**Folding frame for a six-rotor crop-spraying drone**

**Who and why**
- Regional plant-protection services buy spraying drones by tender. Our customers, the drone builders, need a bare frame with tank that takes any supplier's drives, pump, flight controller and battery.
- 2,000 frames a year.

**What it carries**
- 10 L of spray liquid, 10 kg; take-off mass 25 kg.
- Frame with empty tank: 7 kg at most.
- Each arm: 120 N of lift at the drive, three times hover.
- Landing level at twice full weight.

**What must fit**
- Drives that socket over a 30 mm round end. Propellers up to 24 inch, with 100 mm between neighbouring tips.
- Two 12-cell packs in parallel, 50.4 V full, with XT90-S sockets; together 200 × 150 × 90 mm and 4.5 kg.
- Current: 70 A in hover, 90 A in climb, 180 A peak. Outputs for six motor controllers (XT60), pump and flight controller.
- Pump hose, 8 mm outside.
- Satellite antenna, 40 mm base, 150 g, with no part of the frame above its base. A forward camera needing a 10 × 5 mm opening.

**Transport and field use**
- Folded, without drives: within 1,050 × 1,050 × 600 mm.
- One person opens or folds it without tools in three minutes.
- Stands fully loaded on a 20° slope, whichever way it faces.
- 75 mm of ground clearance under the tank and all that hangs from it.
- Filler opening of at least 75 mm, usable with the battery in place.

**Environment**
- Pesticide drift, rain, dust and strong sun. The electronics must keep working through all of these.

**Repair**
- Tenders ask for field repair: a broken arm end is changed with hand tools, without opening the body.

**Design reasoning**

**How far out to fold**

Twenty-five kilograms on six rotors is 25 × 9.81 / 6 = 41 N each in hover, so the 120 N case is about three times that. A 24 inch propeller is 610 mm across. On a regular hexagon the drives stand as far from each other as from the centre, so I end the arms at 747 mm. That leaves 747 − 610 = 137 mm between tips.

That span has to fold. Folding the arms down loses at once: with the arms 459 mm up and 336 mm of tube below the hinge, the tube ends hang about 120 mm off the ground before the drive and its blades are added. So they fold sideways, all the same way round. A hinge close to the body, say at 200 mm, leaves 547 mm of outer arm, while the next arm's axis is only about 170 mm away; the arms would have to stack. With the hinge at 411 mm, the outer arm is 336 mm and the next arm's axis is 348 mm from the pivot. Each arm folds 107° and lies clear of its neighbour. I lean each hinge 7° about its arm, which lifts the folded tip 42 mm. The bare tubes don't need that; it gives the drives and their blades more height over the next hinge.

**Getting 120 N past a hinge**

At the pivot the lift makes 120 × 0.336 = 40 N·m. If the hinge itself carried this, its two bushes, 22 mm apart, would each take 40 / 0.022 = 1.8 kN sideways on 5 × 5 mm of acetal, about 73 MPa, and be crushed. So the pivot only guides. The opened tube drops into a trough in the hinge body's nose, and a threaded collar slides up and screws over the nose. Its cone rides up the nose's taper and pinches the nose on the tube, so the bending passes from tube to collar to nose. I choose M40 × 3: six turns to lock, and a lead angle of 1.4°, which friction alone holds; whether it also holds under vibration is to be tested. A toggle latch would be quicker, but it holds one side of the trough and not the whole ring.

Hinge body and collar are PA6-GF30 mouldings; the collar's thread is cut on a lathe, so its mould needs no unscrewing core. The nose wall is 3.1 mm. Where its open lips run into the cheeks I put a 7 mm radius, because that is the weak spot: I estimate about 70 MPa there at 120 N. Moist PA6-GF30 breaks at about 110 MPa, but at less in hot sun; whether the lips must be thicker is to be worked out, then tested.

The outer tube is bought carbon, 30 × 27 mm, so its end is the drive seat. It weighs 69 g against 118 g for the same tube in aluminium. A die-cast A380 knuckle is bonded and screwed into it and turns on an M5 bolt in two polymer bushes. Folded, the tube snaps into a clip whose two jaws each spring 2.2 mm.

**Six tubes in one body**

Two carbon plates with tube clamps would be stiff and light, but the electronics would still need a housing. At 2,000 a year I can mould the housing and let it carry: a ribbed PA6-GF30 tub with a PA6-GF30 top that clamps all six tubes into saddles. The inner tubes are extruded 6063, eight-sided so that they can't turn, 30 mm over flats with a 1.5 mm wall.

The tube bends most at the hub's mouth, 125 mm out: 120 × 0.622 = 75 N·m on about 1,060 mm³, or 70 MPa. A 7.2 mm cross hole there would take it to about 95 MPa before the hole's edge multiplies it. So only one post goes through the tube, at 85 mm, where the moment is running out, and two stand beside it at 125 mm under a deep yoke. If the tube levers on its seat at 85 mm, the yoke holds 120 × 662 / 40 = 2.0 kN, or 1 kN a post. The eighteen posts are headed 5052, tapped M4. They stop 0.2 mm below the top's bosses, so the screws tighten on metal and the nylon can't creep their preload away.

An orange ASA canopy presses a 3 mm foam gasket by 1 mm, and rubber rings close the arm mouths. The drive leads run inside the arms, so the hinges stay open and some water will get in. I give the tub four drains, and the power board is to be coated. Neither shields the flight controller, so a slit plug of sponge rubber closes the way from each hinge into its inner tube. That way is 22 mm wide, or 380 mm² open to the rain; two 4.5 mm power leads and a 3 mm signal lead fill 10% of it, and the sponge gives way to them. The builder lays the leads in the slit with 30 mm of slack toward the drive, because folding lengthens their path by about 25 mm. The camera looks through a glass pane, which will want wiping, glued behind the opening of a panel that presses a 2 mm foam gasket by 1 mm.

**A tank that hangs and carries**

The tank is rotationally moulded HDPE, 3 mm thick, which suits this volume and forms four baffles in one piece. They leave a gap on the centre line, so the liquid drains to a sump. That mould can't release a thread, so the filler neck and the outlet are spin-welded on. The neck is M100 × 4 at the front, clear of the battery, and narrows to 84 mm.

The battery lies on top of the tank on a 1.5 mm aluminium tray, between lips 203 mm apart. Liquid, tank and packs come to about 15.7 kg; at three times weight that averages 115 N on each of four hangers, and I reckon with 150 N for a load off centre. Each hanger is a post trapped in a split nylon clamp on a leg. It passes through an 11 × 15 mm hole in the tank's lug, which leaves room for shrinkage, and a plate is screwed up against the post's end.

**Standing on stubble**

The legs are 20 × 1.5 mm 6063 tube, upright at the top and then splayed 21°, which sets the skids 470 mm apart. At twice full weight each leg takes 123 N, 139 mm outboard of its bend: 17 N·m on 375 mm³, or 45 MPa. A cross pin in a keyway turns each leg the right way, and an M5 screw draws it into the hub. The tees are moulded halves, and foam sleeves cushion the skid ends.

**Current**

Two panel plugs on the legs of one side take the packs. Each is rated 45 A steady and 90 A peak, which exactly covers 90 A and 180 A. Their 10 AWG leads go through grommets to a four-layer, 4 oz board with six XT60 and two fused XT30 outlets; the model still shows it bare. Six drives at full throttle could draw 300 A, so the builder must set the flight controller's limit to 180 A. If one pack drops out, hover puts 70 A through one plug: meant to land on, not to go on spraying. But the 180 A limit would still allow that plug twice its peak, so the board has a 200 A Hall sensor behind each plug. The builder must connect both to the flight controller, and set it to land at once and halve its limit to 90 A when either reads nothing in flight. Not every flight controller can do this, so the frame doesn't take any supplier's, as the brief asks.

**Putting it together, and taking it apart**

The tub gets its posts, board and leads first, then the legs. The six arms are built up separately and laid in, and the top goes down on them. Then come mast, tank, skids, plugs, deck and canopy. In the field an outer arm comes off at its pivot bolt once the drive's leads are drawn out; if they run unbroken to the board, canopy and deck must come off first to unplug them. To spare every drive that, our fitting instructions ask the builder for two joints at the tube's end, an XT60 in its power leads and a smaller latched plug in its signal lead, at the price of more contacts that can heat or fail. At 16 × 8 mm the XT60 is 17.9 mm across its corners, and passes the knuckle's 20.8 mm bore, which the rib for the tube's screw narrows to 18.7 mm; the signal plug follows it. An inner tube is worse: the top with its eighteen screws must come off, and that loosens all six arms. The stiff box costs that. One question stays open: if the buyer counts the hinge body as arm end, that body needs a screwed joint to the tube.

**Against the brief**

- Liquid: 10.4 L below the neck as drawn, to be measured on moulded tanks; their lugs to be tested at 150 N.
- Mass: about 6.3 kg by estimate against 7 kg; to be weighed. With liquid and packs, about 4 kg is left for drives and equipment within 25 kg; their weights are still to be added up.
- Arm lift: posts met at 39 MPa against a yield of about 160; inner tubes at 70 MPa at the hub's mouth against about 170, but their fatigue at the hinge's 6.1 mm cross holes is to be worked out; hinge nose, collar, hub and bonds to be tested.
- Landing: legs met at 45 MPa against about 170; their nylon sockets and tees to be drop-tested.
- Drive seat and propellers: met, 30 mm once the rubber tip sleeve is pulled off, and a 137 mm gap.
- Battery: met. A 90 mm pack slides in over the tank's rear rim; one much taller wouldn't.
- Current: plugs exactly at their ratings if the packs share evenly, with no margin in climb or at the peak. Any uneven share overloads one, so the buyer must be asked for packs with higher-rated sockets than the XT90-S, or for lower currents; that sharing, the board's heating and a landing on one pack to be tested.
- Outputs and hose: hose met, 8 mm push-in coupler; the outlets and their room on the board are still to be drawn.
- Any supplier's flight controller: missed; it must read two current sensors, land by them and limit the current. Whether a list of such controllers will do is a question for the buyer, not yet answered.
- Antenna and camera: met; a 44 mm pad just above the canopy's crest, and a 10.6 × 5.6 mm opening.
- Folded size: met, 941 × 942 × 533 mm.
- Opening time: no tools; three minutes to be tested.
- Slope: met. Even with all the mass at arm height it tips at 27° sideways.
- Ground clearance: met, about 95 mm at the hose coupler, and still 82 mm with the 13 mm of foam pressed flat.
- Filler: met, 84 mm.
- Weather and spray: arms and camera window are closed; to be tested with the drives' leads in their plugs and the four drains open. The electronics' heat in strong sun is to be worked out.
- Arm repair: met for the outer arm, with one bolt and its nut, for drives whose leads have the two joints that our instructions ask for; missed where the leads run unbroken, since the body must be opened, unless the buyer agrees to make the joints a condition.

design.py (build123d, millimetres) builds the pieces and their assembly, and ends with product, the parts list, where each made piece names the folder of its shop programs. Its other words: bodies: what moves as one, the first standing still; joins: how the copies of a body hold; joints: a tree, each at 0 in the pose drawn; after: joints that move first; holds_by: the pair that keeps a setting, or hand, or load; stops: copies that meet at the end of a range; followers: pushed along until they touch; cables: drawn only; order: each copy with the way it comes from, and how far; show: about six seconds of the product at work; comes_out: pulls right out; slings: cloth or cord fast to two bodies; part_of: the larger machine; in_place: wound, tied or threaded where it sits; limbs: a latch, tab or flap that bends as part of its piece; carries: the load of its use; yearly: how many are made in a year; spec: the ratings, loads, sizes and flows of such a product; turn: leaves its place by turning; tools: tool points with their payload. Part 1 of 3:

FILE: design.py
import math
from functools import cache

from build123d import *


# ---------------------------------------------------------------- sizes
DRAFT = 1
M3_CLEAR, M4_CLEAR, M5_CLEAR, PILOT = 3.2, 4.2, 5.3, 2.45
M3_INSERT_HOLE = 3.92

# arms: x runs along the arm, y to the side that it folds to
ARMS = range(6)
ARM_STEP, ARM_Z = 60, 459
ROLL = 7
FOLD = 107
PIVOT_R, PIVOT_Y = 411, 15
OCT, OCT_FLAT, OCT_WALL, OCT_CORNER, OCT_INSIDE_CORNER = 30, 15, 1.5, 2, 1  # inner tube
ROOT_R, ROOT_PIN_R, ROOT_PAD, YOKE_R, YOKE_Y = 65, 85, 12, 125, 23  # depth stop; one post through the tube, and two beside it where it bends most
POST_D, POST_HEAD, POST_TAP, POST_DRILL, POST_SHY, POST_GRIP, SLIP = 7, (11, 2.5), 13, 15, 0.2, 0.08, 0.2  # they take the screws' preload off the plastic
POST_CLEAR = 7.6  # in the hub top, ISO 273 medium: room for the two mouldings to shrink unlike
SLEEVE, SLEEVE_FLAT, SLEEVE_START, SOCKET_END, SLEEVE_END = 37, 18, -53, -11, 10
HINGE_SCREWS = (-42, -20)
STANDOFF_D, BOND_PLAY, END_PLAY = 6, 0.1, 0.4  # bonded through hinge body and tube
CHEEK_R, CHEEK_GAP, CHEEK_LEAD, LUG_R, LUG_H = 7.5, 27, 0.8, 5.5, 25
BUSH_D, BUSH_L, BUSH_FLANGE = 7, 5, (11, 1)  # ISO 3547 flanged bush for a 5 mm shaft
HARNESS_D = 22  # way for the motor leads
NOSE_D, NOSE_TAPER, NOSE_END, NOSE_TIP_D, NOSE_LIP, LIP_ROOT_R = 36.4, 38, 46, 34.6, 4, 7
THREAD_D, PITCH, FLANK, CREST, THREAD_START, TURNS = 40, 3, 30, 0.3, 13, 6  # M40 x 3, with 0.3 of play on the flanks
TUBE_D, TUBE_BORE, TUBE_START, TUBE_END = 30, 27, 11, 336  # the 30 mm seat of standard drive units
TROUGH_D, SPIGOT_D, SPIGOT_L, CAST_DRAFT = 30.2, 26.8, 35, 1.5
TUBE_SCREW_X, TUBE_SCREW_RIB = 24, (6.5, 8.8)  # on the fold side, in a rib of this width and distance from the axis
GUARD_D, GUARD_BORE, GUARD_L = 38, 29.5, 48
COLLAR_L, COLLAR_D, COLLAR_LIP_D, COLLAR_GRIP, COLLAR_NECK_D, COLLAR_RIBS = 43, 43.6, 45.6, 31, 38.4, 24
COLLAR_BORE, COLLAR_SEAT, RELIEF, RELIEF_D, CONE_END = 36.75, 30.3, (21, 26), 40.2, 36.3
COLLAR_LOCKED, COLLAR_AT = 12, (135, 115, 205, 110, 195, 230)
CLIP_X, CLIP_POST, CLIP_W, CLIP_T, CLIP_GRIP, CLIP_TIP = 58, 44, 14, 3.2, 120, 27
PLATE_T, PLATE_RECESS, PLATE_WINDOW, TONGUE = 3.5, 0.9, 2, 5.5

# hub: heights from the plane of the arms
HUB_R, SIDE_FACE, CORNER_FACE, NOTCH, HUB_CORNER = 144, 24, 33, (114, 49), 8
HUB_TOP, HUB_BOTTOM, HUB_WALL = 21, -21.5, 3
FLOOR, WEB, RIB, RIB_TOP = 16.5, 2.5, 2, 15
ROOT_FILLET, RUN_OUT = 1.2, 0.02  # where walls, ribs and bosses meet a floor; a rib's fillet runs out this far under it
GATE_RELIEF = 0.8  # the hub top's rear edge stands back for its gate's vestige
BAY, SADDLES, SADDLE_TOP = 19.5, (70, 76, ROOT_PIN_R, 105), 3
YOKE_RIBS, YOKE_T, YOKE_TOP, POST_BOSS_D, POST_GRIP_Z = (YOKE_R - 4.5, YOKE_R + 4.5), 3, 30, 12.5, 10
WELL_R, RING_RIBS, UNDER_RIBS, TOP_RIBS, SPARS = 62.5, (88, 110), (68, 105), (73, 96), (10, 19)
SEAL_D, SEAL_T, BEAD, SEAL_SQUEEZE = 37, 3, 2, 0.4
SEAL_LEAN = 3  # the sides of each arm's notch, where the mould's halves shut on each other
FINS, FIN_PITCH, FIN_H, FIN_L = 11, 7, 3, 16
BOARD_R, BOARD_CORNER, BOARD_T, BOARD_Z, BOARD_SCREW_R, BOARD_FRONT = 56, 6, 2, -9, 46, -54
LEAD_PITCH, LEAD_D, GROMMET_HOLE = 18, 5.5, 9  # 10 AWG silicone wire
PORT_D, PORT_BORE, PUMP_PORT, MAST_PORT = 13, 8, (0, -62), (93, 33)  # in the floor; an XT30 plug passes before its slit grommet goes in
PASS_D, PASSES = 13, ((87, 30), (0, -120))  # in the hub top, for the antenna's and the camera's leads
DRAIN_D, DRAINS = 3, ((0, -40), (0, 40), (-20, -119), (20, -119))  # for condensation, and for what gets past the seals
DECK_R, DECK_T, DECK_Z, DECK_SCREW_R, DECK_OPENING = 68, 1.5, 27, 72, 58
GASKET_W, GASKET_T, GASKET_SQUEEZE, GASKET_INSET, SEALING_RIB = 6, 3, 1, 0.4, (1.5, 3.1)
PANEL_W, PANEL_H, PANEL_T, PANEL_Z, PANEL_SCREW_X, WINDOW = 84, 28, 6, 2.5, 33, (11, 6)
CAMERA_HOLE, PANE, PANEL_GASKET_T, PANEL_GAP = (24, 14, 3), (18, 12, 1.5), 2, 1  # the panel squeezes its gasket to the gap
MAST_AT, MAST_D, MAST_WALL, MAST_TOP, PAD_D, PAD_T = (148, 50), 16, 1.5, 74, 44, 2.5
FOOT_SCREWS, FOOT_T, FOOT_RIM = ((114, 32), (106, 45)), 4, 11

# canopy
CANOPY_WALL, CANOPY_RIM, CANOPY_LAP, CANOPY_LEAN, ROOF = 2.2, 18.5, 3.1, 7, 34.5
CANOPY_SCREW_R, CANOPY_SEAT, CUP_D = 133, 30, 6.7
CANOPY_SLOT = (4, 3.4)  # under each screw's head, pointing at the centre, for the canopy's shrinkage
VALLEY_FILLET, CANOPY_FILLET, GROOVE_FILLET = 0.5, 1, 0.25  # between the facets; behind the ridges and at the sealing rib's root; between that rib and the skirt
SPINE_X, SPINE_FLANK = 45, 52
SPINE = ((-160, 32), (-108, 49.5), (-60, 63), (10, 72.5), (55, 68), (102, 55), (160, 35))
# each shoulder: three points of its top, then the corners of its edge from front to back, and the slope of its flanks
SHOULDERS = (
    (((50, -139, 35.5), (104, -27, 52), (53, 2, 65)), ((106, -150), (110, -68), (104, -27), (40, 9)), 52),
    (((58, 11, 57), (103, -16, 47), (103, 38, 42.5)), ((30, 12), (103, -25), (103, 38), (40, 72)), 48),
    (((56, 86, 47), (52, 136, 37), (85, 86, 40)), ((30, 40), (92, 40), (84, 95), (40, 150)), 40),
)

# landing gear
LEG_X, LEG_Y, BEND_Z, SPLAY, BEND_R = 96, 64, 385, 21, 40
GEAR_D, GEAR_WALL, STRUT_L, SKID_L = 20, 1.5, 460, 500
FOAM_D, FOAM_BORE, FOAM_L, FOAM_EDGE, END_PLUG_T = 46, 19, 157, 3, 5
LEG_SOCKET_D, LEG_BORE, LEG_ROOF, SOCKET_FILLET = 26, 20.2, 3, 1.5
STRUT_PLUG_D, STRUT_PLUG_L, STRUT_PLUG_TAP, STRUT_PIN = 16.8, 26, 15, 21
PIN_D, PIN_L, KEYWAY = 3, 24, (3.1, 24.8)  # the pin's ends ride in keyways, which turn each strut the right way
CLAMP_D, SPLIT, EAR_R, EAR_T, EAR_AT = 26, 0.5, 4.5, 4.5, 17
TEE_L, TEE_H, TEE_EAR, TEE_SCREW, TEE_SEAT, STRUT_FOOT = 52, 48, 41, 19, 14, 10.5
CLAMP_Z, CLAMP_L, CLAMP_EARS, BLOCK_X, BLOCK_T, BLOCK_H = 258, 32, 9, 119, 7.5, 10
PEG_D, PEG_L, HANGER_FLOOR = 4, 2.4, 4.2  # each clamp half is pegged into the strut; the floor lies under the hanger post's head
BAND_W, BANDS, BOX_AT, BOX, BOX_T = 9, (19, 12.5), (31, 4), (19, 42), 9.5
XT90, XT90_FRONT, XT90_BACK, XT90_PITCH = (10, 21), 11, 18, 11  # Amass XT90E-M
XT90_EARS, XT90_HOLES = (13, 39, 2.5), 32  # its panel flange

# tank: points are the centres of its rounded corners, on one side
TANK_WALL, TANK_EDGE, RIM_EDGE, NICHE_EDGE = 3, 16, 10, 5
NECK_TILT, NECK_AT, NECK_D = 12, (0, -221, 309), 100
NECK_STUB, NECK_THREAD, NECK_H, NECK_PITCH, NECK_BORE, FILLER_D, NECK_PILOT = 13, 18, 30, 4, 90, 88, 8  # M100 x 4
PLATFORM_D, NOSE_RING, NOSE_DEPTH = 120, 46, 41
BED_Z, LEDGE_Z, LEDGE_H, NICHE_X, NICHE_Y, HANGER_X, CHINE_Z = 285, 237, 22, 114, 88, 128, 222
LUG_EDGE, LUG_TOP, LUG_WIDEST, LUG_PROUD = 7, (135, 11), (139, 15), 1  # the four lugs that it hangs by: reach and half length
HANGER_HOLE = (11, 15, 4)  # room round the post for the tank's shrinkage
CHINE = ((125, -134, CHINE_Z), (125, 126, CHINE_Z), (82, 168, CHINE_Z))
FLANKS = ((117, -134, 256), (119, 122, 252))
BED = ((98, -128, 269), (98, 128, 269), (72, 154, 269))
KEEL = ((99, -157, 204), (56, -184, 194), (75, -128, 176), (77, -70, 166), (77, -10, 166), (83, 136, 173))
BAFFLES, BAFFLE_X, BAFFLE_TOP, BAFFLE_EDGE = (-115, 35), (20, 88), 245, 2.5  # folds that stand up from the belly
RIM_Z, RIM_X, RIMS, STERN = 293, 94, ((-126, -46), (46, 133)), ((88, 137), (70, 152))
BOW = ((89, -128, 290), (80, -142, 290), (32, -205, 290), (98, -118, 259), (96, -142, 259), (40, -210, 259))
OUTLET_AT, SUMP_D, SUMP_L, OUTLET_L = (0, -32, 148), 54, 4, 14
OUTLET_D, OUTLET_PILOT, OUTLET_FLANGE = 36, 32, (44, 3)  # spin-weld boss
G34, G14 = (26.441, 1.814), (13.157, 1.337)  # G3/4 and G1/4 pipe threads: diameter and pitch
TRAY_W, TRAY_Y, TRAY_T, TAB_W, TAB_L, TRAY_BEND_R = 150, 103, 1.5, (30, 56), 18, 1.5
STOP_Y, STOP_X, STOP_H, EDGE_BREAK = 101.5, (33, 65), 14, 0.3  # lips that stop a pack of 200 x 150, their edges brushed off
INSERT_D, INSERT_L, TRAY_HOLE, TRAY_SLOT, TAB_HOLES = 5, 8, 4.5, 7.5, ([(0, -10)], [(-19, 10), (19, 10)])
CAP_D, CAP_SKIRT, CAP_WALL, CAP_FLUTES = 109, 13, 2.5, 12
CAP_THREAD, CAP_RELIEF, CAP_RELIEF_D, CAP_CORED_D = 17, (26, 32), 100.2, 95.9
CAP_GASKET_T, OUTLET_GASKET_T, OUTLET_GASKET_SET = 3, 3, 2.4  # the cap's is closed-cell foam, which 3 N m squeezes to 2
VENT_D, VENT_BOSS_D, VENT_BOSS_H = 30, 17, 3
VENT_STEM_D, VENT_STEM_L, VENT_SEAT, VALVE_D, VALVE_L, VALVE_FLANGE = 12, 3, 4, 5, 9, (10, 1.2)
RING_Z, RING_H, RING_WALL, RING_BOLT_Y, LUG_GAP, RING_LUG = 2.5, 10, 3, 59, 6, 4
TETHER_W, TETHER_T, TETHER_EYE = 13.6, 2, 17.6
STRAP_W, STRAP_T, CHANNEL, CHANNEL_X, STRAP_BAR = 38, 1.5, 4, 54, 12
STRAP_RUN = ((135, 274), (165, 250), (198, 250), (211, 276), (196, 308), (153, 340), (80, 359), (0, 359), (-45, 347), (-85, 317), (-116, 283), (-134, 257), (-156, 234))
HOSE_D, HOSE_BORE, HOSE_R, ELBOW_DROP, ELBOW_REACH, COUPLER_L = 8, 5, 20, 12, 18, 28


def sin(a):
    return math.sin(math.radians(a))


def cos(a):
    return math.cos(math.radians(a))


def tan(a):
    return math.tan(math.radians(a))


def turned(p, a):
    return p[0] * cos(a) - p[1] * sin(a), p[0] * sin(a) + p[1] * cos(a)


MOTOR_R = PIVOT_R + TUBE_END  # a drive unit sockets over the tube's end
SKID_Z = FOAM_D / 2
SLANT = (BEND_Z - SKID_Z) / cos(SPLAY)
BEND_LEG, BEND_ARC = BEND_R * tan(SPLAY / 2), BEND_R * math.radians(SPLAY)
STRUT_TOP = STRUT_L - (SLANT - STRUT_FOOT) + 2 * BEND_LEG - BEND_ARC
LEG_SEAT = BEND_Z + STRUT_TOP - ARM_Z
KEYWAY_END = LEG_SEAT - STRUT_PIN + PIN_D
CLAMP_X = LEG_X + (BEND_Z - CLAMP_Z) * tan(SPLAY)
LEGS = [(sx * LEG_X, sy * LEG_Y) for sx in (-1, 1) for sy in (-1, 1)]
LEADS = [(sx * LEAD_PITCH / 2, sy * LEAD_PITCH / 2) for sy in (-1, 1) for sx in (-1, 1)]
BETWEEN_ARMS = [ARM_STEP * (k + 0.5) for k in ARMS]
BOARD_SCREWS = [turned((BOARD_SCREW_R, 0), a) for a in BETWEEN_ARMS if a % 90]
DECK_SCREWS = [turned((DECK_SCREW_R, 0), a) for a in BETWEEN_ARMS]
CANOPY_SCREWS = [turned((CANOPY_SCREW_R, 0), ARM_STEP * k) for k in ARMS]
BAY_POSTS = [(ROOT_PIN_R, 0), (YOKE_R, -YOKE_Y), (YOKE_R, YOKE_Y)]
ROOT_POSTS = [turned(at, ARM_STEP * k) for k in ARMS for at in BAY_POSTS]
PORTS = [PUMP_PORT, MAST_PORT]
ROOT_POST_L = DECK_Z - POST_SHY + FLOOR + WEB
HUB_FRONT = turned((HUB_R, CORNER_FACE), ARM_STEP)[1]
SEAL_SEAT, HUB_TOP_BACK = HUB_R - SEAL_T - 0.8, HUB_FRONT - HUB_WALL - 0.3 - GATE_RELIEF
PANEL_PLANE = Plane((0, -HUB_FRONT + (HUB_TOP - PANEL_Z) * tan(DRAFT), PANEL_Z), (1, 0, 0), (0, -cos(DRAFT), -sin(DRAFT)))
FOLDED = Pos(0, PIVOT_Y) * Rot(0, 0, FOLD) * Pos(0, -PIVOT_Y)
NECK = Pos(NECK_AT) * Rot(NECK_TILT, 0, 0)
OUTLET = Pos(OUTLET_AT) * Rot(NECK_TILT + 180, 0, 0)
PULL = Vector(0, -sin(NECK_TILT), cos(NECK_TILT))
TABS = [Pos(0, s * TRAY_Y, BED_Z) * Rot(NECK_TILT, 0, 0) for s in (-1, 1)]
TRAY_SCREWS = [tab * Pos(*at) for tab, holes in zip(TABS, TAB_HOLES) for at in holes]
NOSE = [(NECK * Pos(*turned((0, -NOSE_RING), a), -NOSE_DEPTH)).position for a in (0, 24, 48, 70)]
CAP_GASKET = (CAP_RELIEF_D + 0.4, NECK_BORE - 4)
CAP_TOP = CAP_RELIEF[1] + CAP_WALL
FROM_ZERO = (Align.CENTER, Align.CENTER, Align.MIN)
TO_ZERO = (Align.CENTER, Align.CENTER, Align.MAX)


# ---------------------------------------------------------------- sketches and features that pieces share
def outline(points, radius=0, plane=Plane.XY):
    with BuildSketch(plane) as sketch:
        area = sum(a[0] * b[1] - a[1] * b[0] for a, b in zip(points, [*points[1:], points[0]]))
        Polygon(*(points if area > 0 else points[::-1]), align=None)
        if radius:
            fillet(sketch.vertices(), radius)
    return sketch.sketch


def inset(points, by):
    """An anticlockwise polygon with every side moved inward."""
    moved = []
    for a, b, c in zip([points[-1], *points], points, [*points[1:], points[0]]):
        u, v = (Vector(b) - Vector(a)).normalized(), (Vector(c) - Vector(b)).normalized()
        shift = Vector(-u.Y - v.Y, u.X + v.X) * (by / (1 + u.dot(v)))
        moved.append((b[0] + shift.X, b[1] + shift.Y))
    return moved


def octagon(across, flat):
    a, f = across / 2, flat / 2
    return [(a, -f), (a, f), (f, a), (-f, a), (-a, f), (-a, -f), (-f, -a), (f, -a)]


def hexagon(apothem):
    return [turned((apothem / cos(30), 0), a) for a in BETWEEN_ARMS]


def hub_corners(by):
    quarter = [(HUB_R, SIDE_FACE), NOTCH, turned((HUB_R, -CORNER_FACE), ARM_STEP), turned((HUB_R, CORNER_FACE), ARM_STEP)]
    half = quarter + [(-x, y) for x, y in quarter[::-1]]
    return inset(half + [(-x, -y) for x, y in half], by)


def hub_plan(by, z):
    return outline(hub_corners(by), HUB_CORNER, Plane.XY.offset(z))


def edges_at(shape, z):
    return shape.edges().filter_by(lambda edge: all(abs((edge @ t).Z - z) < 1e-3 for t in (0, 0.5, 1)))


def hub_prism(by, z0, z1, lean, edge=0):
    """The hub's plan, set in by so much at z0, and leaning in from there to z1, where its edge may be rounded."""
    with BuildPart() as prism:
        loft([hub_plan(by, z0), hub_plan(by + abs(z1 - z0) * tan(lean), z1)], ruled=True)
        if edge:
            fillet(edges_at(prism, z1), edge)
    return prism.part


def drafted(points, z0, z1, radius=0, lean=DRAFT):
    with BuildPart() as prism:
        extrude(outline(points, radius, Plane.XY.offset(z0)), abs(z1 - z0), dir=(0, 0, math.copysign(1, z1 - z0)), taper=lean)
    return prism.part


def rib(a, b, z0, z1, thick=RIB):
    side = (Vector(b) - Vector(a)).normalized().rotate(Axis.Z, 90) * (thick / 2)
    return drafted([(p.X, p.Y) for p in (Vector(a) - side, Vector(b) - side, Vector(b) + side, Vector(a) + side)], z0, z1, lean=0.6)


def boss(at, d, z0, z1, lean=DRAFT):
    """A round boss or a core pin, d across at z0."""
    return Solid.make_cone(d / 2, d / 2 - abs(z1 - z0) * tan(lean), abs(z1 - z0), Plane((*at, z0), z_dir=(0, 0, z1 - z0)))


def rooted(feature, plan, z0, z1, *sizes):
    """A rib, boss or wall that stands on a floor at z0, with the fillet round its root."""
    floor = Plane((0, 0, z0), z_dir=(0, 0, z1 - z0))
    foot = floor.offset(-RUN_OUT)
    with BuildPart() as piece:
        with Locations(foot):
            Box(4 * HUB_R, 4 * HUB_R, WEB, align=TO_ZERO)
        add(feature(*plan, foot.origin.Z, z1, *sizes))
        fillet(edges_at(piece, foot.origin.Z).filter_by(lambda edge: edge.length < 2 * HUB_R), ROOT_FILLET)
        split(bisect_by=floor)
    return piece.part


def web(a, b, z0, z1, thick=RIB):
    return rooted(rib, (a, b), z0, z1, thick)


def pillar(at, d, z0, z1, lean=DRAFT):
    return rooted(boss, (at, d), z0, z1, lean)


def spun(profile, axis=Axis.Z):
    """A turned shape from (radius, height) corners."""
    with BuildPart() as shape:
        revolve(outline(profile, plane=Plane.XZ) if axis == Axis.Z else outline([(x, r) for r, x in profile], plane=Plane.XZ), axis)
    return shape.part


def tube(d, bore, length):
    with BuildPart() as piece:
        with BuildSketch():
            Circle(d / 2)
            Circle(bore / 2, mode=Mode.SUBTRACT)
        extrude(amount=length)
    return piece.part


def thread_turn(x, r0, r1, tip, turn=1.0, start=0.0):
    """Part of a turn of the lock thread about X; a whole turn starts at x on the fold side."""
    root = tip + 2 * (r1 - r0) * tan(FLANK)
    with BuildPart() as ridge:
        with BuildLine() as path:
            Helix(PITCH, PITCH * turn, r0)
        sweep(outline([(r0, -root / 2), (r1, -tip / 2), (r1, tip / 2), (r0, root / 2)], plane=Plane.XZ), path.line, is_frenet=True)
    return Plane.YZ.offset(x + PITCH * start) * Rot(0, 0, 360 * start) * ridge.part


# ---------------------------------------------------------------- hub
def saddle_cut(way):
    """The seat of a tube in the hub (way 1) or its top (way -1): three flats bear, the sides stand clear."""
    flats = [turned(p, ROLL) for p in octagon(OCT, OCT_FLAT)[5:] + octagon(OCT, OCT_FLAT)[:1]]
    points = [(-OCT / 2 - 1.4, 8), *flats, (OCT / 2 + 1.4, 8)]
    with BuildPart() as cut:
        extrude(outline([(way * y, way * z) for y, z in points], plane=Plane.YZ.offset(ROOT_R)), HUB_R - ROOT_R)
    return cut.part


def u_shape(d, top, lean):
    """A half circle whose sides run on upward, leaning apart."""
    (x, y), wide = turned((d / 2, 0), -lean), d / 2 / cos(lean) + top * tan(lean)
    with BuildSketch() as shape:
        with BuildLine():
            ThreePointArc((-x, y), (0, -d / 2), (x, y))
            Polyline((x, y), (wide, top), (-wide, top), (-x, y))
        make_face()
    return shape.sketch


def notch(d, x0, x1, lean=DRAFT):
    """A round-bottomed notch across a wall, open at the top."""
    with BuildPart() as cut:
        extrude(Plane.YZ.offset(x0) * u_shape(d, 30, lean), x1 - x0, dir=(1, 0, 0))
    return cut.part


def panel_holes(reach=0):
    with BuildPart() as holes:
        with BuildSketch(Plane.XZ.offset(HUB_FRONT - HUB_WALL - 4)):
            with Locations((0, PANEL_Z)):
                RectangleRounded(*CAMERA_HOLE)
                with GridLocations(2 * PANEL_SCREW_X, 0, 2, 1):
                    Circle(M3_INSERT_HOLE / 2)
        extrude(amount=HUB_WALL + 6 + reach)
    return holes.part


def bay_side(r, side=1):
    """A point of a bay's side wall, which runs through the middle of the outer post."""
    return r, side * (BAY + (r - ROOT_R) * (YOKE_Y - BAY) / (YOKE_R - ROOT_R))


def post_seats():
    """One bay's posts are pressed in from below, each with its head in a hexagon, and are gripped at the top of their holes"""
    under, tight = -FLOOR - WEB, (POST_D - POST_GRIP) / 2
    with BuildPart() as seats:
        for at, grip in zip(BAY_POSTS, (under + 1, POST_GRIP_Z, POST_GRIP_Z)):
            add(drafted([(at[0] + v, at[1] + u) for u, v in hexagon(POST_HEAD[0] / 2 + 0.1)], under, HUB_BOTTOM - 1, lean=-DRAFT))
            add(Pos(at) * spun([(0, under), (tight + 0.1 + (grip - under) * tan(0.6), under), (tight + 0.1, grip - 0.2), (tight, grip), (tight, FLOOR), (0, FLOOR)]))
    return seats.part


def keyway(at):
    with BuildPart() as slot:
        add(drafted(rectangle(*KEYWAY, at), KEYWAY_END, HUB_BOTTOM + 0.8, lean=-0.6))
        add(drafted(rectangle(KEYWAY[0] + 0.25, KEYWAY[1] + 0.25, at), HUB_BOTTOM + 0.8, HUB_BOTTOM, lean=-30))
    return slot.part


def keyway_wall(at):
    return rectangle(KEYWAY[0] + 2 * RIB + 0.4, KEYWAY[1] + 2 * RIB + 0.4, at)


def hub_pocket(by, z0, z1, lean, sockets):
    """The room above or under the floor at z1, rounded where it ends between a leg socket and the wall"""
    with BuildPart() as pocket:
        add(hub_prism(by, z0, z1, lean))
        add(sockets, mode=Mode.SUBTRACT)
        fillet(pocket.edges(Select.NEW).filter_by(lambda edge: abs((edge % 0.5).Z) > sin(60)), SOCKET_FILLET)
        fillet(edges_at(pocket, z1), ROOT_FILLET)
    return pocket.part


@cache
def make_hub(moulded=False):
    under = -FLOOR - WEB
    sockets = [boss(at, LEG_SOCKET_D, HUB_BOTTOM, LEG_SEAT + LEG_ROOF, 0.6) for at in LEGS]
    with BuildPart() as bay:  # one arm's seat
        add([web(bay_side(r, -1), bay_side(r), -FLOOR, -SADDLE_TOP, WEB) for r in SADDLES + YOKE_RIBS])
        add(rooted(drafted, [rectangle(ROOT_PAD, ROOT_PAD, BAY_POSTS[0])], -FLOOR, -OCT / 2 + 1))
        add(saddle_cut(1), mode=Mode.SUBTRACT)
        add([web(bay_side(ROOT_R - 1, s), bay_side(HUB_R - 3, s), -FLOOR, RIB_TOP, YOKE_T) for s in (-1, 1)])
        add([pillar(at, POST_BOSS_D, -FLOOR, RIB_TOP + 0.5, 0.6) for at in BAY_POSTS[1:]])
    with BuildPart() as inside:  # all that stands on the floor round the well
        with PolarLocations(0, len(ARMS)):
            add(bay.part)
            add(web(bay_side(RING_RIBS[0]), turned(bay_side(RING_RIBS[0], -1), ARM_STEP), -FLOOR, RIB_TOP - 1))
        ring = [web(turned(bay_side(RING_RIBS[1]), s * 90 - 30), turned(bay_side(RING_RIBS[1], -1), s * 90 + 30), -FLOOR, RIB_TOP - 1) for s in (-1, 1)]
        add(ring + [web((0, s * (ROOT_R + 8)), (0, s * turned(bay_side(RING_RIBS[1]), ARM_STEP)[1]), -FLOOR, RIB_TOP - 2) for s in (-1, 1)])
        # the leg sockets' ribs, and their keyways' walls
        add([web(Vector(at) * 0.62, Vector(at) * 0.92, -FLOOR, LEG_SEAT) for at in LEGS])
        add([rooted(drafted, [keyway_wall(at)], -FLOOR, KEYWAY_END + RIB, 1.5, 0.6) for at in LEGS])
        # pads for the panel's inserts, and bosses for the mast's foot
        add([rooted(drafted, [rectangle(9, 4.4, (s * PANEL_SCREW_X, 3.8 - HUB_FRONT))], -FLOOR, PANEL_Z + 5, 0, 0.6) for s in (-1, 1)])
        add([pillar(at, 7, -FLOOR, HUB_BOTTOM + 12) for at in FOOT_SCREWS])
        add(hub_prism(HUB_WALL / 2, HUB_TOP, HUB_BOTTOM, DRAFT), mode=Mode.INTERSECT)
    with BuildPart() as well:
        add(drafted(hexagon(WELL_R + 0.3), RIB_TOP + 0.5, -FLOOR, 4, 0.6))
        fillet(edges_at(well, -FLOOR), ROOT_FILLET)
    with BuildPart() as hub:
        add(hub_prism(0, HUB_TOP, HUB_BOTTOM, DRAFT))
        add(hub_pocket(HUB_WALL, HUB_TOP, -FLOOR, DRAFT, sockets), mode=Mode.SUBTRACT)
        add(hub_pocket(HUB_WALL + 0.8, HUB_BOTTOM, under, 3, sockets), mode=Mode.SUBTRACT)
        # wiring well, whose wall is the arms' depth stop, with the board's bosses
        add(rooted(drafted, [hexagon(ROOT_R)], -FLOOR, RIB_TOP + 0.5, 0, 0.6))
        add(well.part, mode=Mode.SUBTRACT)
        add([pillar(at, 7, -FLOOR, BOARD_Z) for at in BOARD_SCREWS])
        # ribs under the floor
        for r in UNDER_RIBS:
            with BuildSketch(Plane.XY.offset(under)):
                Polygon(*hexagon(r + RIB / 2), align=None)
                Polygon(*hexagon(r - RIB / 2), align=None, mode=Mode.SUBTRACT)
            extrude(amount=HUB_BOTTOM - under)
        with BuildSketch(Plane.XY.offset(under)):
            with PolarLocations((UNDER_RIBS[0] + HUB_R - 2.5) / 2, len(ARMS)):
                with GridLocations(0, 2 * BAY, 1, 2):
                    Rectangle(HUB_R - 2.5 - UNDER_RIBS[0], RIB)
            with Locations(*ROOT_POSTS):
                Circle(POST_HEAD[0] / 2 + 2.4)
        extrude(amount=HUB_BOTTOM - under)
        add([rib((x, 1.2 - HUB_FRONT), (x, FIN_L - HUB_FRONT), under, HUB_BOTTOM - FIN_H, WEB) for x in (FIN_PITCH * (i - (FINS - 1) / 2) for i in range(FINS))])
        add([boss(at, 7, HUB_BOTTOM, under) for at in FOOT_SCREWS])
        add([drafted(keyway_wall(at), HUB_BOTTOM, under, 1.5, 0.6) for at in LEGS])
        add(inside.part)
        with PolarLocations(0, len(ARMS)):
            add([notch(HARNESS_D, WELL_R - 1, ROOT_R + 1), notch(SEAL_D, SEAL_SEAT, HUB_R + 1, SEAL_LEAN), post_seats()], mode=Mode.SUBTRACT)
        # the leg sockets' bores
        with Locations(*LEGS):
            add([boss((0, 0), LEG_BORE - 0.3, HUB_BOTTOM, LEG_SEAT, 0.6), keyway((0, 0))], mode=Mode.SUBTRACT)
            if not moulded:
                add(spun([(0, HUB_BOTTOM), (LEG_BORE / 2 + 0.5, HUB_BOTTOM), (LEG_BORE / 2, HUB_BOTTOM + 0.5), (LEG_BORE / 2, LEG_SEAT), (0, LEG_SEAT)]), mode=Mode.SUBTRACT)
        add([boss(at, PILOT + 0.1, BOARD_Z, BOARD_Z - 8.3, 0.6) for at in BOARD_SCREWS] + [boss(at, PILOT + 0.1, HUB_BOTTOM, HUB_BOTTOM + 10, 0.6) for at in FOOT_SCREWS], mode=Mode.SUBTRACT)
        for places, d in ((LEGS, M5_CLEAR), (LEADS, GROMMET_HOLE), (PORTS, PORT_D), (DRAINS, DRAIN_D)):
            with Locations(*places):
                Cylinder(d / 2, 2 * HUB_TOP, mode=Mode.SUBTRACT)
        add(panel_holes(), mode=Mode.SUBTRACT)
    return hub.part


@cache
def make_hub_top():
    """Clamps all six tubes into their saddles; a deep yoke carries each arm's lift across to the two outer posts, which also tie it to the tub as one box"""
    top, edge, span = FLOOR + WEB, HUB_WALL + 0.3, YOKE_Y - POST_BOSS_D / 2
    reach = [r * tan(22) for r in TOP_RIBS]
    with BuildPart() as saddles:
        add([web((r, -span), (r, span), FLOOR, SADDLE_TOP + 3, WEB) for r in SADDLES if r != ROOT_PIN_R])
        add([web((r, -span), (r, span), FLOOR, SADDLE_TOP + 3, YOKE_T) for r in YOKE_RIBS])
        add(saddle_cut(-1), mode=Mode.SUBTRACT)
    with BuildPart() as yoke:
        add([web((r, -YOKE_Y), (r, YOKE_Y), top, YOKE_TOP, YOKE_T) for r in YOKE_RIBS])
        extrude(outline([(-span - 1, DECK_Z - 0.1), (8 - span, YOKE_TOP - 0.1), (span - 8, YOKE_TOP - 0.1), (span + 1, DECK_Z - 0.1), (2 * span, DECK_Z - 0.1), (2 * span, 0), (-2 * span, 0), (-2 * span, DECK_Z - 0.1)], plane=Plane.YZ), HUB_R, dir=(1, 0, 0), mode=Mode.INTERSECT)
        add([pillar(at, POST_BOSS_D + 0.3, top, DECK_Z) for at in BAY_POSTS])
        add(web((ROOT_PIN_R, -SPARS[0]), (ROOT_PIN_R, SPARS[0]), top, DECK_Z - 0.8, YOKE_T))
    with BuildPart() as cover:
        add(hub_prism(edge, FLOOR, HUB_TOP, DRAFT))
        split(bisect_by=Plane((0, HUB_TOP_BACK, FLOOR), z_dir=(0, -cos(DRAFT), -sin(DRAFT))))
        add(hub_prism(edge + 3, HUB_TOP, top, 3, ROOT_FILLET), mode=Mode.SUBTRACT)
        with PolarLocations(0, len(ARMS)):
            add([saddles.part, yoke.part])
            add([web((DECK_OPENING + 1, s * y), (YOKE_RIBS[0], s * y), top, DECK_Z - 0.3, WEB) for y in SPARS for s in (-1, 1)])
            add([web((r, -y), (r, y), top, DECK_Z - 0.8) for r, y in zip(TOP_RIBS, reach)])
            add(web((TOP_RIBS[1], reach[1] - 0.5), turned((TOP_RIBS[1], 0.5 - reach[1]), ARM_STEP), top, DECK_Z - 1.3))
            add(web(turned((DECK_SCREW_R, 0), 30), turned((102.5, 0), 30), top, DECK_Z - 0.3))
        add(rooted(drafted, [hexagon(DECK_OPENING + WEB)], top, DECK_Z, 4))
        add(drafted(hexagon(DECK_OPENING), DECK_Z, FLOOR, 4), mode=Mode.SUBTRACT)
        add([pillar(at, 7, top, DECK_Z) for at in DECK_SCREWS] + [pillar(at, 8.2, top, CANOPY_SEAT) for at in CANOPY_SCREWS])
        add([boss(at, PILOT + 0.1, DECK_Z, DECK_Z - 9, 0.6) for at in DECK_SCREWS], mode=Mode.SUBTRACT)
        add([boss(at, M3_INSERT_HOLE, CANOPY_SEAT, top, 0.6) for at in CANOPY_SCREWS], mode=Mode.SUBTRACT)
        add([boss(at, POST_CLEAR, FLOOR, DECK_Z, -0.6) for at in ROOT_POSTS], mode=Mode.SUBTRACT)
        for places, d in ((LEGS, 11), (PASSES, PASS_D)):
            with Locations(*places):
                Cylinder(d / 2, 2 * HUB_TOP, mode=Mode.SUBTRACT)
    return cover.part


def post(length):
    """A hexagon head under z = 0, and a shank that is tapped M4 at its end"""
    r, (flats, high) = POST_D / 2, POST_HEAD
    with BuildPart() as piece:
        with BuildSketch():
            RegularPolygon(flats / 2, 6, major_radius=False)
        extrude(amount=-high)
        add(spun([(0, 0), (r, 0), (r, length - 0.8), (r - 0.5, length), (0, length)]))
        add(spun([(0, length), (2, length), (2, length - POST_TAP), (1.65, length - POST_TAP), (1.65, length - POST_DRILL), (0, length - POST_DRILL - 1)]), mode=Mode.SUBTRACT)
    return piece.part


@cache
def make_root_post():
    return post(ROOT_POST_L)


@cache
def make_arm_seal():
    with BuildPart() as seal:
        extrude(u_shape(SEAL_D + 2 * SEAL_SQUEEZE, HUB_TOP, SEAL_LEAN), SEAL_T, dir=(0, 0, 1))
        with BuildSketch(Plane.XY.offset(SEAL_T)):
            Circle(SEAL_D / 2 - 0.3)
        extrude(amount=BEAD)
        fillet(seal.edges().sort_by(Axis.Z)[-1], 1)
        extrude(outline([turned(p, ROLL) for p in inset(octagon(OCT, OCT_FLAT), 0.3)], OCT_CORNER), SEAL_T + BEAD, mode=Mode.SUBTRACT)
    return seal.part


@cache
def make_canopy_gasket():
    with BuildPart() as gasket:
        extrude(hub_plan(GASKET_INSET, 0), GASKET_T)
        extrude(hub_plan(GASKET_INSET + GASKET_W, 0), GASKET_T, mode=Mode.SUBTRACT)
    return gasket.part


def shoulder(top, edge, slope, wall):
    up = (Vector(top[1]) - Vector(top[0])).cross(Vector(top[2]) - Vector(top[0])).normalized()
    up *= math.copysign(1, up.Z)
    corners = [Vector(x, y, top[0][2] - (up.X * (x - top[0][0]) + up.Y * (y - top[0][1])) / up.Z) for x, y in edge]
    with BuildPart() as block:
        with Locations((SPINE_X - 10, 0, 0)):
            Box(HUB_R, 3 * HUB_R, 90, align=(Align.MIN, Align.CENTER, Align.MIN))
        split(bisect_by=Plane(Vector(top[0]) - up * wall, z_dir=up), keep=Keep.BOTTOM)
        for a, b in zip(corners, corners[1:]):
            along = (b - a).normalized()
            out = along.cross(Vector(0, 0, 1)).normalized()
            normal = out * sin(slope) + out.cross(along) * cos(slope)
            split(bisect_by=Plane(a - normal * wall, z_dir=normal), keep=Keep.BOTTOM)
    return block.part


@cache
def canopy_body(wall):
    """The canopy's skin, or what lies a wall inside it."""
    with BuildPart() as spine:
        with BuildSketch(Plane.YZ):
            with BuildLine():
                crown = Spline(*[(y, z - wall * 1.03) for y, z in SPINE])
                Polyline(crown @ 1, (SPINE[-1][0], 0), (SPINE[0][0], 0), crown @ 0)
            make_face()
        extrude(amount=2 * SPINE_X, both=True)
        flanks = [[(s * x, y, z) for y, z, x in ((y, z, SPINE_X - wall / sin(SPINE_FLANK)) for y, z in SPINE)] for s in (-1, 1)]
        for s, edge in zip((-1, 1), flanks):
            with BuildSketch(Plane.YZ.offset(edge[0][0] - s * 5 / tan(SPINE_FLANK))) as flank:
                with BuildLine():
                    crown = Spline(*[(y, z + 5) for _, y, z in edge])
                    Polyline(crown @ 1, (SPINE[-1][0], 200), (SPINE[0][0], 200), crown @ 0)
                make_face()
            extrude(flank.sketch, 110, dir=(s * cos(SPINE_FLANK), 0, -sin(SPINE_FLANK)), mode=Mode.SUBTRACT)
    with BuildPart() as body:
        Box(3 * HUB_R, 3 * HUB_R, ROOF - wall, align=FROM_ZERO)
        add(spine.part)
        for top, edge, slope in SHOULDERS:
            side = shoulder(top, edge, slope, wall)
            add([side, side.mirror(Plane.YZ)])
        low = CANOPY_RIM - bool(wall)
        add(hub_prism(wall - CANOPY_LAP - bool(wall) * tan(CANOPY_LEAN), low, 80, CANOPY_LEAN), mode=Mode.INTERSECT)
    return body.part


@cache
def make_canopy():
    lip = HUB_TOP + GASKET_T - GASKET_SQUEEZE
    low, ceiling = CANOPY_RIM - 1, ROOF - CANOPY_WALL
    with BuildPart() as room:  # inside the sealing rib
        add(canopy_body(CANOPY_WALL))
        add(drafted(hub_corners(SEALING_RIB[1]), lip, 80, HUB_CORNER, 0.6), mode=Mode.INTERSECT)
        sides = room.faces().filter_by(lambda face: abs(face.normal_at().Z) < sin(DRAFT)).edges()
        roof = room.edges().filter_by(lambda edge: edge.center().Z > lip + 1 and abs(edge.center().X) > 1 and abs((edge % 0.5).Z) < sin(60))
        fillet([edge for edge in roof if edge in sides or edge.length > 10 and not edge.is_interior], CANOPY_FILLET)
    with BuildPart() as groove:  # under the rib, and between it and the skirt
        add(hub_prism(CANOPY_WALL - CANOPY_LAP - tan(CANOPY_LEAN), low, ceiling, CANOPY_LEAN))
        add(hub_prism(SEALING_RIB[0], lip, 60, -0.6), mode=Mode.SUBTRACT)
        fillet(edges_at(groove, ceiling), GROOVE_FILLET)
    with BuildPart() as cups:
        add([boss(at, CUP_D + 3.2, CANOPY_SEAT, 60, -DRAFT) for at in CANOPY_SCREWS])
        add(canopy_body(CANOPY_WALL / 2), mode=Mode.INTERSECT)
    with BuildPart() as canopy:
        add(canopy_body(0))
        fillet(canopy.edges().filter_by(lambda edge: edge.center().Z > ceiling and abs(edge.center().X) > 1 and abs((edge % 0.5).Z) < sin(60) and edge.is_interior), VALLEY_FILLET)
        for hollow in (groove, room):
            add(hollow.part, mode=Mode.SUBTRACT)
        add(cups.part)
        add([boss(at, CUP_D, CANOPY_SEAT + 2, 60, -DRAFT) for at in CANOPY_SCREWS], mode=Mode.SUBTRACT)
        with BuildSketch(Plane.XY.offset(CANOPY_SEAT)):
            with PolarLocations(CANOPY_SCREW_R, len(ARMS)):
                SlotOverall(*CANOPY_SLOT)
        extrude(amount=3, both=True, mode=Mode.SUBTRACT)
    return canopy.part


def rectangle(w, h, at=(0, 0)):
    return [(at[0] + sx * w / 2, at[1] + sy * h / 2) for sx, sy in ((-1, -1), (1, -1), (1, 1), (-1, 1))]


PANEL_SLOTS = [(s * PANEL_SCREW_X, 0) for s in (-1, 1)]


def panel_hollow():
    with BuildPart() as hollow:
        add(drafted(rectangle(PANEL_W - 4.2, PANEL_H - 4.2), 0, PANEL_T - 2, 3, 18))
        add([drafted(rectangle(9.6, 17, at), PANEL_T - 2, 0, 2.5) for at in PANEL_SLOTS], mode=Mode.SUBTRACT)
    return hollow.part


@cache
def make_camera_panel():
    with BuildPart() as panel:
        add(drafted(rectangle(PANEL_W, PANEL_H), 0, PANEL_T, 5, 18))
        add(panel_hollow(), mode=Mode.SUBTRACT)
        add([drafted(rectangle(6.4, 14, at), PANEL_T, 2, 1) for at in PANEL_SLOTS], mode=Mode.SUBTRACT)
        with Locations(*PANEL_SLOTS):
            Cylinder(M3_CLEAR / 2, 2 * PANEL_T, mode=Mode.SUBTRACT)
        add(drafted(rectangle(*WINDOW), PANEL_T, 1, 1, 5), mode=Mode.SUBTRACT)
    return panel.part


@cache
def make_camera_pane():
    """Glued behind the panel's window"""
    with BuildPart() as pane:
        Box(*PANE, align=TO_ZERO)
    return pane.part


@cache
def make_panel_gasket():
    """Lies under the panel's rim and round its screws"""
    with BuildPart() as gasket:
        with BuildSketch():
            RectangleRounded(PANEL_W - 1, PANEL_H - 1, 4.5)
            RectangleRounded(*CAMERA_HOLE, mode=Mode.SUBTRACT)
            with Locations(*PANEL_SLOTS):
                Circle(M3_CLEAR / 2, mode=Mode.SUBTRACT)
        extrude(amount=PANEL_GASKET_T)
    return gasket.part


BOARD_CUT = (BOARD_R + BOARD_FRONT * cos(30)) / sin(30)
BOARD_CORNERS = [*hexagon(BOARD_R)[:4], (-BOARD_CUT, BOARD_FRONT), (BOARD_CUT, BOARD_FRONT), hexagon(BOARD_R)[5]]


@cache
def make_board():
    """Power distribution board; its front corner is cut back from the pump's port"""
    with BuildPart() as board:
        extrude(outline(BOARD_CORNERS, BOARD_CORNER), BOARD_T)
        with Locations(*BOARD_SCREWS):
            Hole(M3_CLEAR / 2)
        with Locations(*LEADS):
            Hole(2.2)
    return board.part


DECK_SLOTS = [(sx * x, sy * 22) for x in (34, 44) for sx in (-1, 1) for sy in (-1, 1)]
DECK_SLOT = (22, 4)
DECK_PASSES, DECK_PASS = [(0, s * 52) for s in (-1, 1)], (30, 11)


@cache
def make_deck():
    """Carries the flight controller, with slots for its ties and leads"""
    with BuildPart() as deck:
        with BuildSketch():
            add(outline(hexagon(DECK_R), 8))
            with Locations(*DECK_SLOTS):
                SlotOverall(*DECK_SLOT, rotation=90, mode=Mode.SUBTRACT)
            with Locations(*DECK_PASSES):
                SlotOverall(*DECK_PASS, mode=Mode.SUBTRACT)
            with Locations(*DECK_SCREWS):
                Circle(M3_CLEAR / 2 + 0.1, mode=Mode.SUBTRACT)
        extrude(amount=DECK_T)
    return deck.part


MAST_BORE = MAST_D - 2 * MAST_WALL
MAST_L = MAST_TOP - PAD_T - HUB_BOTTOM
SPIGOT = 14  # of pad and foot, bonded into the mast


@cache
def make_mast():
    return tube(MAST_D, MAST_BORE, MAST_L)


@cache
def make_mast_pad():
    r = MAST_BORE / 2 - 0.1
    return spun([(0, PAD_T), (PAD_D / 2 - 0.5, PAD_T), (PAD_D / 2, PAD_T - 0.5), (PAD_D / 2, 0.5), (PAD_D / 2 - 0.5, 0), (r, 0), (r, 0.5 - SPIGOT), (r - 0.5, -SPIGOT), (0, -SPIGOT)])


@cache
def make_mast_foot():
    """Holds the mast out beside the canopy"""
    corners = [*FOOT_SCREWS[::-1], (MAST_AT[0] + 3, MAST_AT[1] - 3), (MAST_AT[0], MAST_AT[1] + 4)]
    with BuildPart() as foot:
        add(drafted(inset(corners, -7.5), 0, -FOOT_RIM, 7.5))
        add(drafted(inset(corners, -4.5), -FOOT_RIM, -FOOT_T, 4.5), mode=Mode.SUBTRACT)
        add(boss(MAST_AT, MAST_BORE - 0.2, 0, SPIGOT, 0.6))
        add(boss(MAST_AT, 7.6, SPIGOT, -1.5), mode=Mode.SUBTRACT)
        with Locations(*FOOT_SCREWS):
            Cylinder(M3_CLEAR / 2, 4 * FOOT_T, mode=Mode.SUBTRACT)
    return foot.part


# ---------------------------------------------------------------- arms
INNER_L = PIVOT_R + SOCKET_END - ROOT_R - END_PLAY
# each cross hole: its distance from the root end, its lean from the tube's own upright, its size
INNER_HOLES = [(ROOT_PIN_R - ROOT_R, -ROLL, POST_D + SLIP)] + [(PIVOT_R + x - ROOT_R, 0, STANDOFF_D + BOND_PLAY) for x in HINGE_SCREWS]


def inner_section():
    with BuildSketch() as section:
        add(outline(octagon(OCT, OCT_FLAT), OCT_CORNER))
        add(outline(inset(octagon(OCT, OCT_FLAT), OCT_WALL), OCT_INSIDE_CORNER), mode=Mode.SUBTRACT)
    return section.sketch


@cache
def make_inner_tube():
    with BuildPart() as arm:
        with BuildSketch(Plane.YZ):
            add(inner_section())
        extrude(amount=INNER_L)
        for x, lean, d in INNER_HOLES:
            with Locations((x, 0, 0)):
                Cylinder(d / 2, 2 * OCT, rotation=(lean, 0, 0), mode=Mode.SUBTRACT)
    return arm.part


def trough(end=NOSE_END + 2, reach=30):
    """The room that the knuckle and the outer tube swing in, open to the fold side, where it flares to lead the knuckle in."""
    sections = []
    for x, d in ((-10, CHEEK_GAP), (LUG_R - 0.5, CHEEK_GAP), (TUBE_START - 1.5, TROUGH_D), (end, TROUGH_D)):
        with BuildSketch(Plane.YZ.offset(x)) as section:
            with BuildLine():
                ThreePointArc((0, d / 2), (-d / 2, 0), (0, -d / 2))
                Polyline((0, -d / 2), (reach, -d / 2 - reach * tan(0.6)), (reach, d / 2 + reach * tan(0.6)), (0, d / 2))
            make_face()
        sections.append(section.sketch)
    with BuildPart() as room:
        loft(sections, ruled=True)
        # squarer behind the pivot, to keep the wall even
        with BuildSketch(Plane.YZ.offset(-10)) as back:
            Polygon((-15.2, 0.3 - CHEEK_GAP / 2), (0, 0.1 - CHEEK_GAP / 2), (0, CHEEK_GAP / 2 - 0.1), (-15.2, CHEEK_GAP / 2 - 0.3), align=None)
            fillet(back.vertices().group_by(Axis.X)[0], 6)
        extrude(amount=12)
        y, z = PIVOT_Y + CHEEK_R - 2, CHEEK_GAP / 2
        flare = [(y, z), (y + 2.5, z + 2 * CHEEK_LEAD), (reach, z + 2 * CHEEK_LEAD + (reach - y) * tan(0.6))]
        extrude(outline(flare + [(u, -v) for u, v in flare[::-1]], plane=Plane.YZ.offset(-10)), 10 + CHEEK_R + 1, dir=(1, 0, 0))
        split(bisect_by=Plane((SOCKET_END + 3, 0, 0), z_dir=(cos(DRAFT), sin(DRAFT), 0)))
    return room.part


def socket():
    """The inner tube's seat, whose draft the epoxy fills, and the way on for the leads."""
    depth = SOCKET_END - SLEEVE_START
    with BuildPart() as room:
        loft([outline(inset(octagon(OCT, OCT_FLAT), -play), 1.5, Plane.YZ.offset(x)) for x, play in ((SOCKET_END, 0.05), (SLEEVE_START, 0.05 + depth * tan(0.55)))], ruled=True)
        add(spun([(0, SOCKET_END), (HARNESS_D / 2, SOCKET_END), (HARNESS_D / 2 - 0.2, SOCKET_END + 5), (0, SOCKET_END + 5)], Axis.X))
    return room.part


@cache
def make_hinge_body():
    a, f, lean = SLEEVE / 2, SLEEVE_FLAT / 2, SLEEVE_FLAT / 2 * tan(DRAFT)
    with BuildSketch() as gap:  # the nose's open side; a large radius runs from each cheek into its lip
        Polygon((CHEEK_R + 0.3, 25), (CHEEK_R, NOSE_LIP), (NOSE_TAPER - 2, NOSE_LIP), (NOSE_END + 1, 0), (NOSE_END + 1, 25), align=None)
        fillet(gap.vertices().sort_by_distance((CHEEK_R, NOSE_LIP, 0))[0], LIP_ROOT_R)
    with BuildPart() as body:
        with BuildSketch(Plane.YZ.offset(SLEEVE_START)) as section:
            Polygon((a, 0), (a - lean, f), (f, a), (-f, a), (lean - a, f), (-a, 0), (lean - a, -f), (-f, -a), (f, -a), (a - lean, -f), align=None)
            fillet([v for v in section.vertices() if abs(v.Y) > 1], 6)
        extrude(amount=SLEEVE_END - SLEEVE_START)
        add(spun([(0, SLEEVE_START), (25, SLEEVE_START), (25, SLEEVE_END - 4), (NOSE_D / 2 - 0.5, SLEEVE_END), (0, SLEEVE_END)], Axis.X), mode=Mode.INTERSECT)
        add(spun([(0, 0), (NOSE_D / 2, 0), (NOSE_D / 2, NOSE_TAPER), (NOSE_TIP_D / 2, NOSE_END - 0.4), (TROUGH_D / 2 - 1, NOSE_END + 0.3), (0, NOSE_END + 0.3)], Axis.X))
        ridge = thread_turn(THREAD_START, NOSE_D / 2 - 0.3, THREAD_D / 2 - 0.2, CREST, 0.8, 0.1)
        add([Pos(PITCH * i, 0, 0) * ridge for i in range(TURNS)])
        cheek = [(SOCKET_END - 3, -4), (CHEEK_R - 0.5, -4), (CHEEK_R, PIVOT_Y + CHEEK_R), (-CHEEK_R, PIVOT_Y + CHEEK_R)]
        add([drafted(cheek, 0, s * a, CHEEK_R - 0.5) for s in (-1, 1)])
        extrude(gap.sketch, 25, both=True, taper=-DRAFT, mode=Mode.SUBTRACT)
        add([socket(), trough()], mode=Mode.SUBTRACT)
        for places, d in (([(x, 0) for x in HINGE_SCREWS], STANDOFF_D + BOND_PLAY), ([(0, PIVOT_Y)], PIVOT_HOLE)):
            with Locations(*places):
                Cylinder(d / 2, 2 * SLEEVE, mode=Mode.SUBTRACT)
    return body.part


@cache
def make_arm_plug():
    """Closes the leads' way into the inner tube; its lip behind the wall and the standoff behind the lip keep it there"""
    r, lip = HARNESS_D / 2 + 0.2, HARNESS_D / 2 + 1.2
    back, front = HINGE_SCREWS[1] + STANDOFF_D / 2 + 0.1, SOCKET_END + 2.7
    with BuildPart() as plug:
        add(spun([(0, back), (lip, back), (lip, SOCKET_END), (r, SOCKET_END), (r, front), (0, front)], Axis.X))
        with Locations(((back + front) / 2, 3, 0)):  # the slit, open to the fold side
            Box(12, 22, 0.3, mode=Mode.SUBTRACT)
    return plug.part


KNUCKLE_START, KNUCKLE_END, PIVOT_HOLE = 4, TUBE_START + SPIGOT_L, 5.1


def knuckle_bore():
    """The way for the leads, less the rib that the tube's screw goes into."""
    r, start, (width, inner) = HARNESS_D / 2 - 0.6, KNUCKLE_START - 0.6, TUBE_SCREW_RIB
    with BuildPart() as bore:
        add(spun([(0, start), (r, start), (r + (KNUCKLE_END - start) * tan(CAST_DRAFT), KNUCKLE_END), (0, KNUCKLE_END)], Axis.X))
        extrude(outline(rectangle(8, width + 1, (inner + 3.5, 0)), 1.5, Plane.YZ.offset(start)), TUBE_SCREW_X + 4 - start, taper=CAST_DRAFT, mode=Mode.SUBTRACT)
    return bore.part

@cache
def make_knuckle(cast=False):
    r, s, web = TUBE_D / 2, SPIGOT_D / 2, SLEEVE_END - 2
    with BuildPart() as knuckle:
        for way in (-1, 1):
            add(boss((0, PIVOT_Y), 2 * LUG_R + 0.4, 0, way * LUG_H / 2, CAST_DRAFT))
            add(drafted([(0, PIVOT_Y - 4), (web, PIVOT_Y - 8), (web, PIVOT_Y - 1), (0, PIVOT_Y + 4.5)], 0, way * (LUG_H / 2 - 0.5), 1, CAST_DRAFT))
        add(spun([(0, KNUCKLE_START - 0.5), (9, KNUCKLE_START - 0.5), (12.4, KNUCKLE_START), (r, TUBE_START - 1), (r, TUBE_START - 0.1), (TUBE_BORE / 2, TUBE_START), (s, TUBE_START + 0.1), (s, KNUCKLE_END - 1), (s - 0.6, KNUCKLE_END), (0, KNUCKLE_END)], Axis.X))
        add(knuckle_bore(), mode=Mode.SUBTRACT)
        add([boss((0, PIVOT_Y), BUSH_D - 1.6, 0, way * LUG_H, -2.5) for way in (-1, 1)], mode=Mode.SUBTRACT)
        if not cast:
            with Locations((0, PIVOT_Y)):
                Cylinder(BUSH_D / 2, 2 * LUG_H, mode=Mode.SUBTRACT)
            add([boss((0, PIVOT_Y), BUSH_D + 0.8, way * LUG_H / 2, way * (LUG_H / 2 - 0.5), 45) for way in (-1, 1)], mode=Mode.SUBTRACT)
            with Locations((TUBE_SCREW_X, 0, 0)):
                Cylinder(1.5, r, rotation=(-90, 0, 0), align=FROM_ZERO, mode=Mode.SUBTRACT)
    return knuckle.part


@cache
def make_pivot_bush():
    r, bore, (flange, thick) = BUSH_D / 2 + 0.02, PIVOT_HOLE / 2 - 0.02, BUSH_FLANGE
    return spun([(bore, thick), (flange / 2, thick), (flange / 2, 0), (r, 0), (r, thick + 0.5 - BUSH_L), (r - 0.3, thick - BUSH_L), (bore, thick - BUSH_L)])


@cache
def make_outer_tube():
    with BuildPart() as arm:
        add(tube(TUBE_D, TUBE_BORE, TUBE_END - TUBE_START))
        with Locations((0, 0, TUBE_SCREW_X - TUBE_START)):
            Cylinder(M3_CLEAR / 2, TUBE_D, rotation=(0, 90, 0), align=FROM_ZERO, mode=Mode.SUBTRACT)
    return arm.part


@cache
def make_tip_sleeve():
    return tube(GUARD_D, GUARD_BORE, GUARD_L)


def cone_radius(z):
    """The collar's cone meets the nose's taper when it is locked; 2 of thread is left to pinch the nose on the tube."""
    return NOSE_D / 2 - (z + COLLAR_LOCKED - NOSE_TAPER) * (NOSE_D - NOSE_TIP_D) / 2 / (NOSE_END - 0.4 - NOSE_TAPER)


def collar_bore(moulded):
    """The M40 x 3 thread that fits the nose's, the self-holding cone, and the seat that rides on the tube"""
    r, relief, seat = THREAD_D / 2, RELIEF_D / 2, COLLAR_SEAT / 2
    mouth = [(COLLAR_BORE / 2 - 0.15, 0), (COLLAR_BORE / 2 - 0.45, RELIEF[1] - 2)] if moulded else [(r + 0.5, 0), (r, 0.5), (r, RELIEF[0]), (relief, RELIEF[0]), (relief, RELIEF[1])]
    return spun([(0, 0), *mouth, *((cone_radius(z), z) for z in (RELIEF[1], CONE_END)), (seat + 0.05, CONE_END + 1.3), (seat, COLLAR_L), (0, COLLAR_L)])


@cache
def make_lock_collar(moulded=False):
    """Its thread is cut on the lathe, in place of an unscrewing core"""
    r, lip, neck = COLLAR_D / 2, COLLAR_LIP_D / 2, COLLAR_NECK_D / 2
    with BuildPart() as collar:
        add(spun([(0, 0), (lip, 0), (lip - 0.1, 3), (r + 0.3, 4.5), (r, COLLAR_GRIP - 1), (neck + 0.2, COLLAR_GRIP + 2), (neck, COLLAR_L - 0.8), (neck - 0.8, COLLAR_L), (0, COLLAR_L)]))
        with PolarLocations(0, COLLAR_RIBS):
            add(drafted([(r - 1, -1.5), (r + 0.7, -1.1), (r + 0.7, 1.1), (r - 1, 1.5)], 2.5, COLLAR_GRIP - 2, lean=0.6))
            add(drafted([(neck - 0.6, -1.2), (neck + 0.7, -0.8), (neck + 0.7, 0.8), (neck - 0.6, 1.2)], COLLAR_GRIP + 0.5, COLLAR_L - 1.5, lean=0.6))
        add(collar_bore(moulded), mode=Mode.SUBTRACT)
    return collar.part


def in_fold(x, y):
    """A point of the folded outer arm, in the hinge's plan."""
    p = (FOLDED * Pos(x, y)).position
    return p.X, p.Y


POST = in_fold(CLIP_X, CLIP_POST)


@cache
def make_cheek_plate():
    near, far, half = CLIP_POST - TONGUE, CLIP_POST + TONGUE, CLIP_W / 2
    corners = [(SLEEVE_START + 2, -7), (SOCKET_END - 2, -7), (SOCKET_END - 2, 12), in_fold(CLIP_X - half - 1, near), in_fold(CLIP_X + half, near), in_fold(CLIP_X + half, far)]
    with BuildPart() as plate:
        extrude(outline(corners, 3), PLATE_T / 2, both=True)
        field = [(SLEEVE_START + 6, 8), (SOCKET_END - 5, 8), (POST[0] + 0.5, POST[1] - 3)]
        for s in (-1, 1):
            extrude(outline(field, 2, Plane.XY.offset(s * PLATE_T / 2)), -s * PLATE_RECESS, mode=Mode.SUBTRACT)
        extrude(outline(inset(field, PLATE_WINDOW), 1.5), PLATE_T, both=True, mode=Mode.SUBTRACT)
        with Locations(*[(x, 0) for x in HINGE_SCREWS], POST):
            Cylinder(M3_CLEAR / 2, 2 * PLATE_T, mode=Mode.SUBTRACT)
    return plate.part


CLIP_SLOT_TOP = SLEEVE / 2 + PLATE_T + 0.1
CLIP_TOP = CLIP_SLOT_TOP + 3
CLIP_WEB, JAW_NECK, THROAT = 22, ((15, 11), (16, 13.3)), (-10, 12.8)
# cored windows that keep the post's walls even: middle, length and height
CLIP_WINDOWS = ((19.5, 0, 4, 6.4), (26.6, 2.9, 4.6, 4), (26.6, 8.4, 4.6, 4), (27, 14, 3.8, 3.6), (33.7, 2.9, 5.6, 4), (35.5, 8.7, 9.2, 3.6), (35.5, 14.4, 9.2, 4.2), (34.7, 19.6, 4, 2.8), (42, 3.6, 7, 5.4))
CLIP_POCKET = (4.4, 8.6, 3.5)  # on both sides of each screw


def clip_screw_holes(reach=0):
    with BuildPart() as holes:
        for s in (-1, 1):
            with Locations(Plane((CLIP_POST, s * SLEEVE / 2, 0), z_dir=(0, s, 0))):
                add(boss((0, 0), PILOT + 0.1, 0.3, -7.5, 0.6))
                add(boss((0, 0), M3_CLEAR, 0.3, CLIP_TOP - SLEEVE / 2 + 1 + reach, -0.6))
    return holes.part
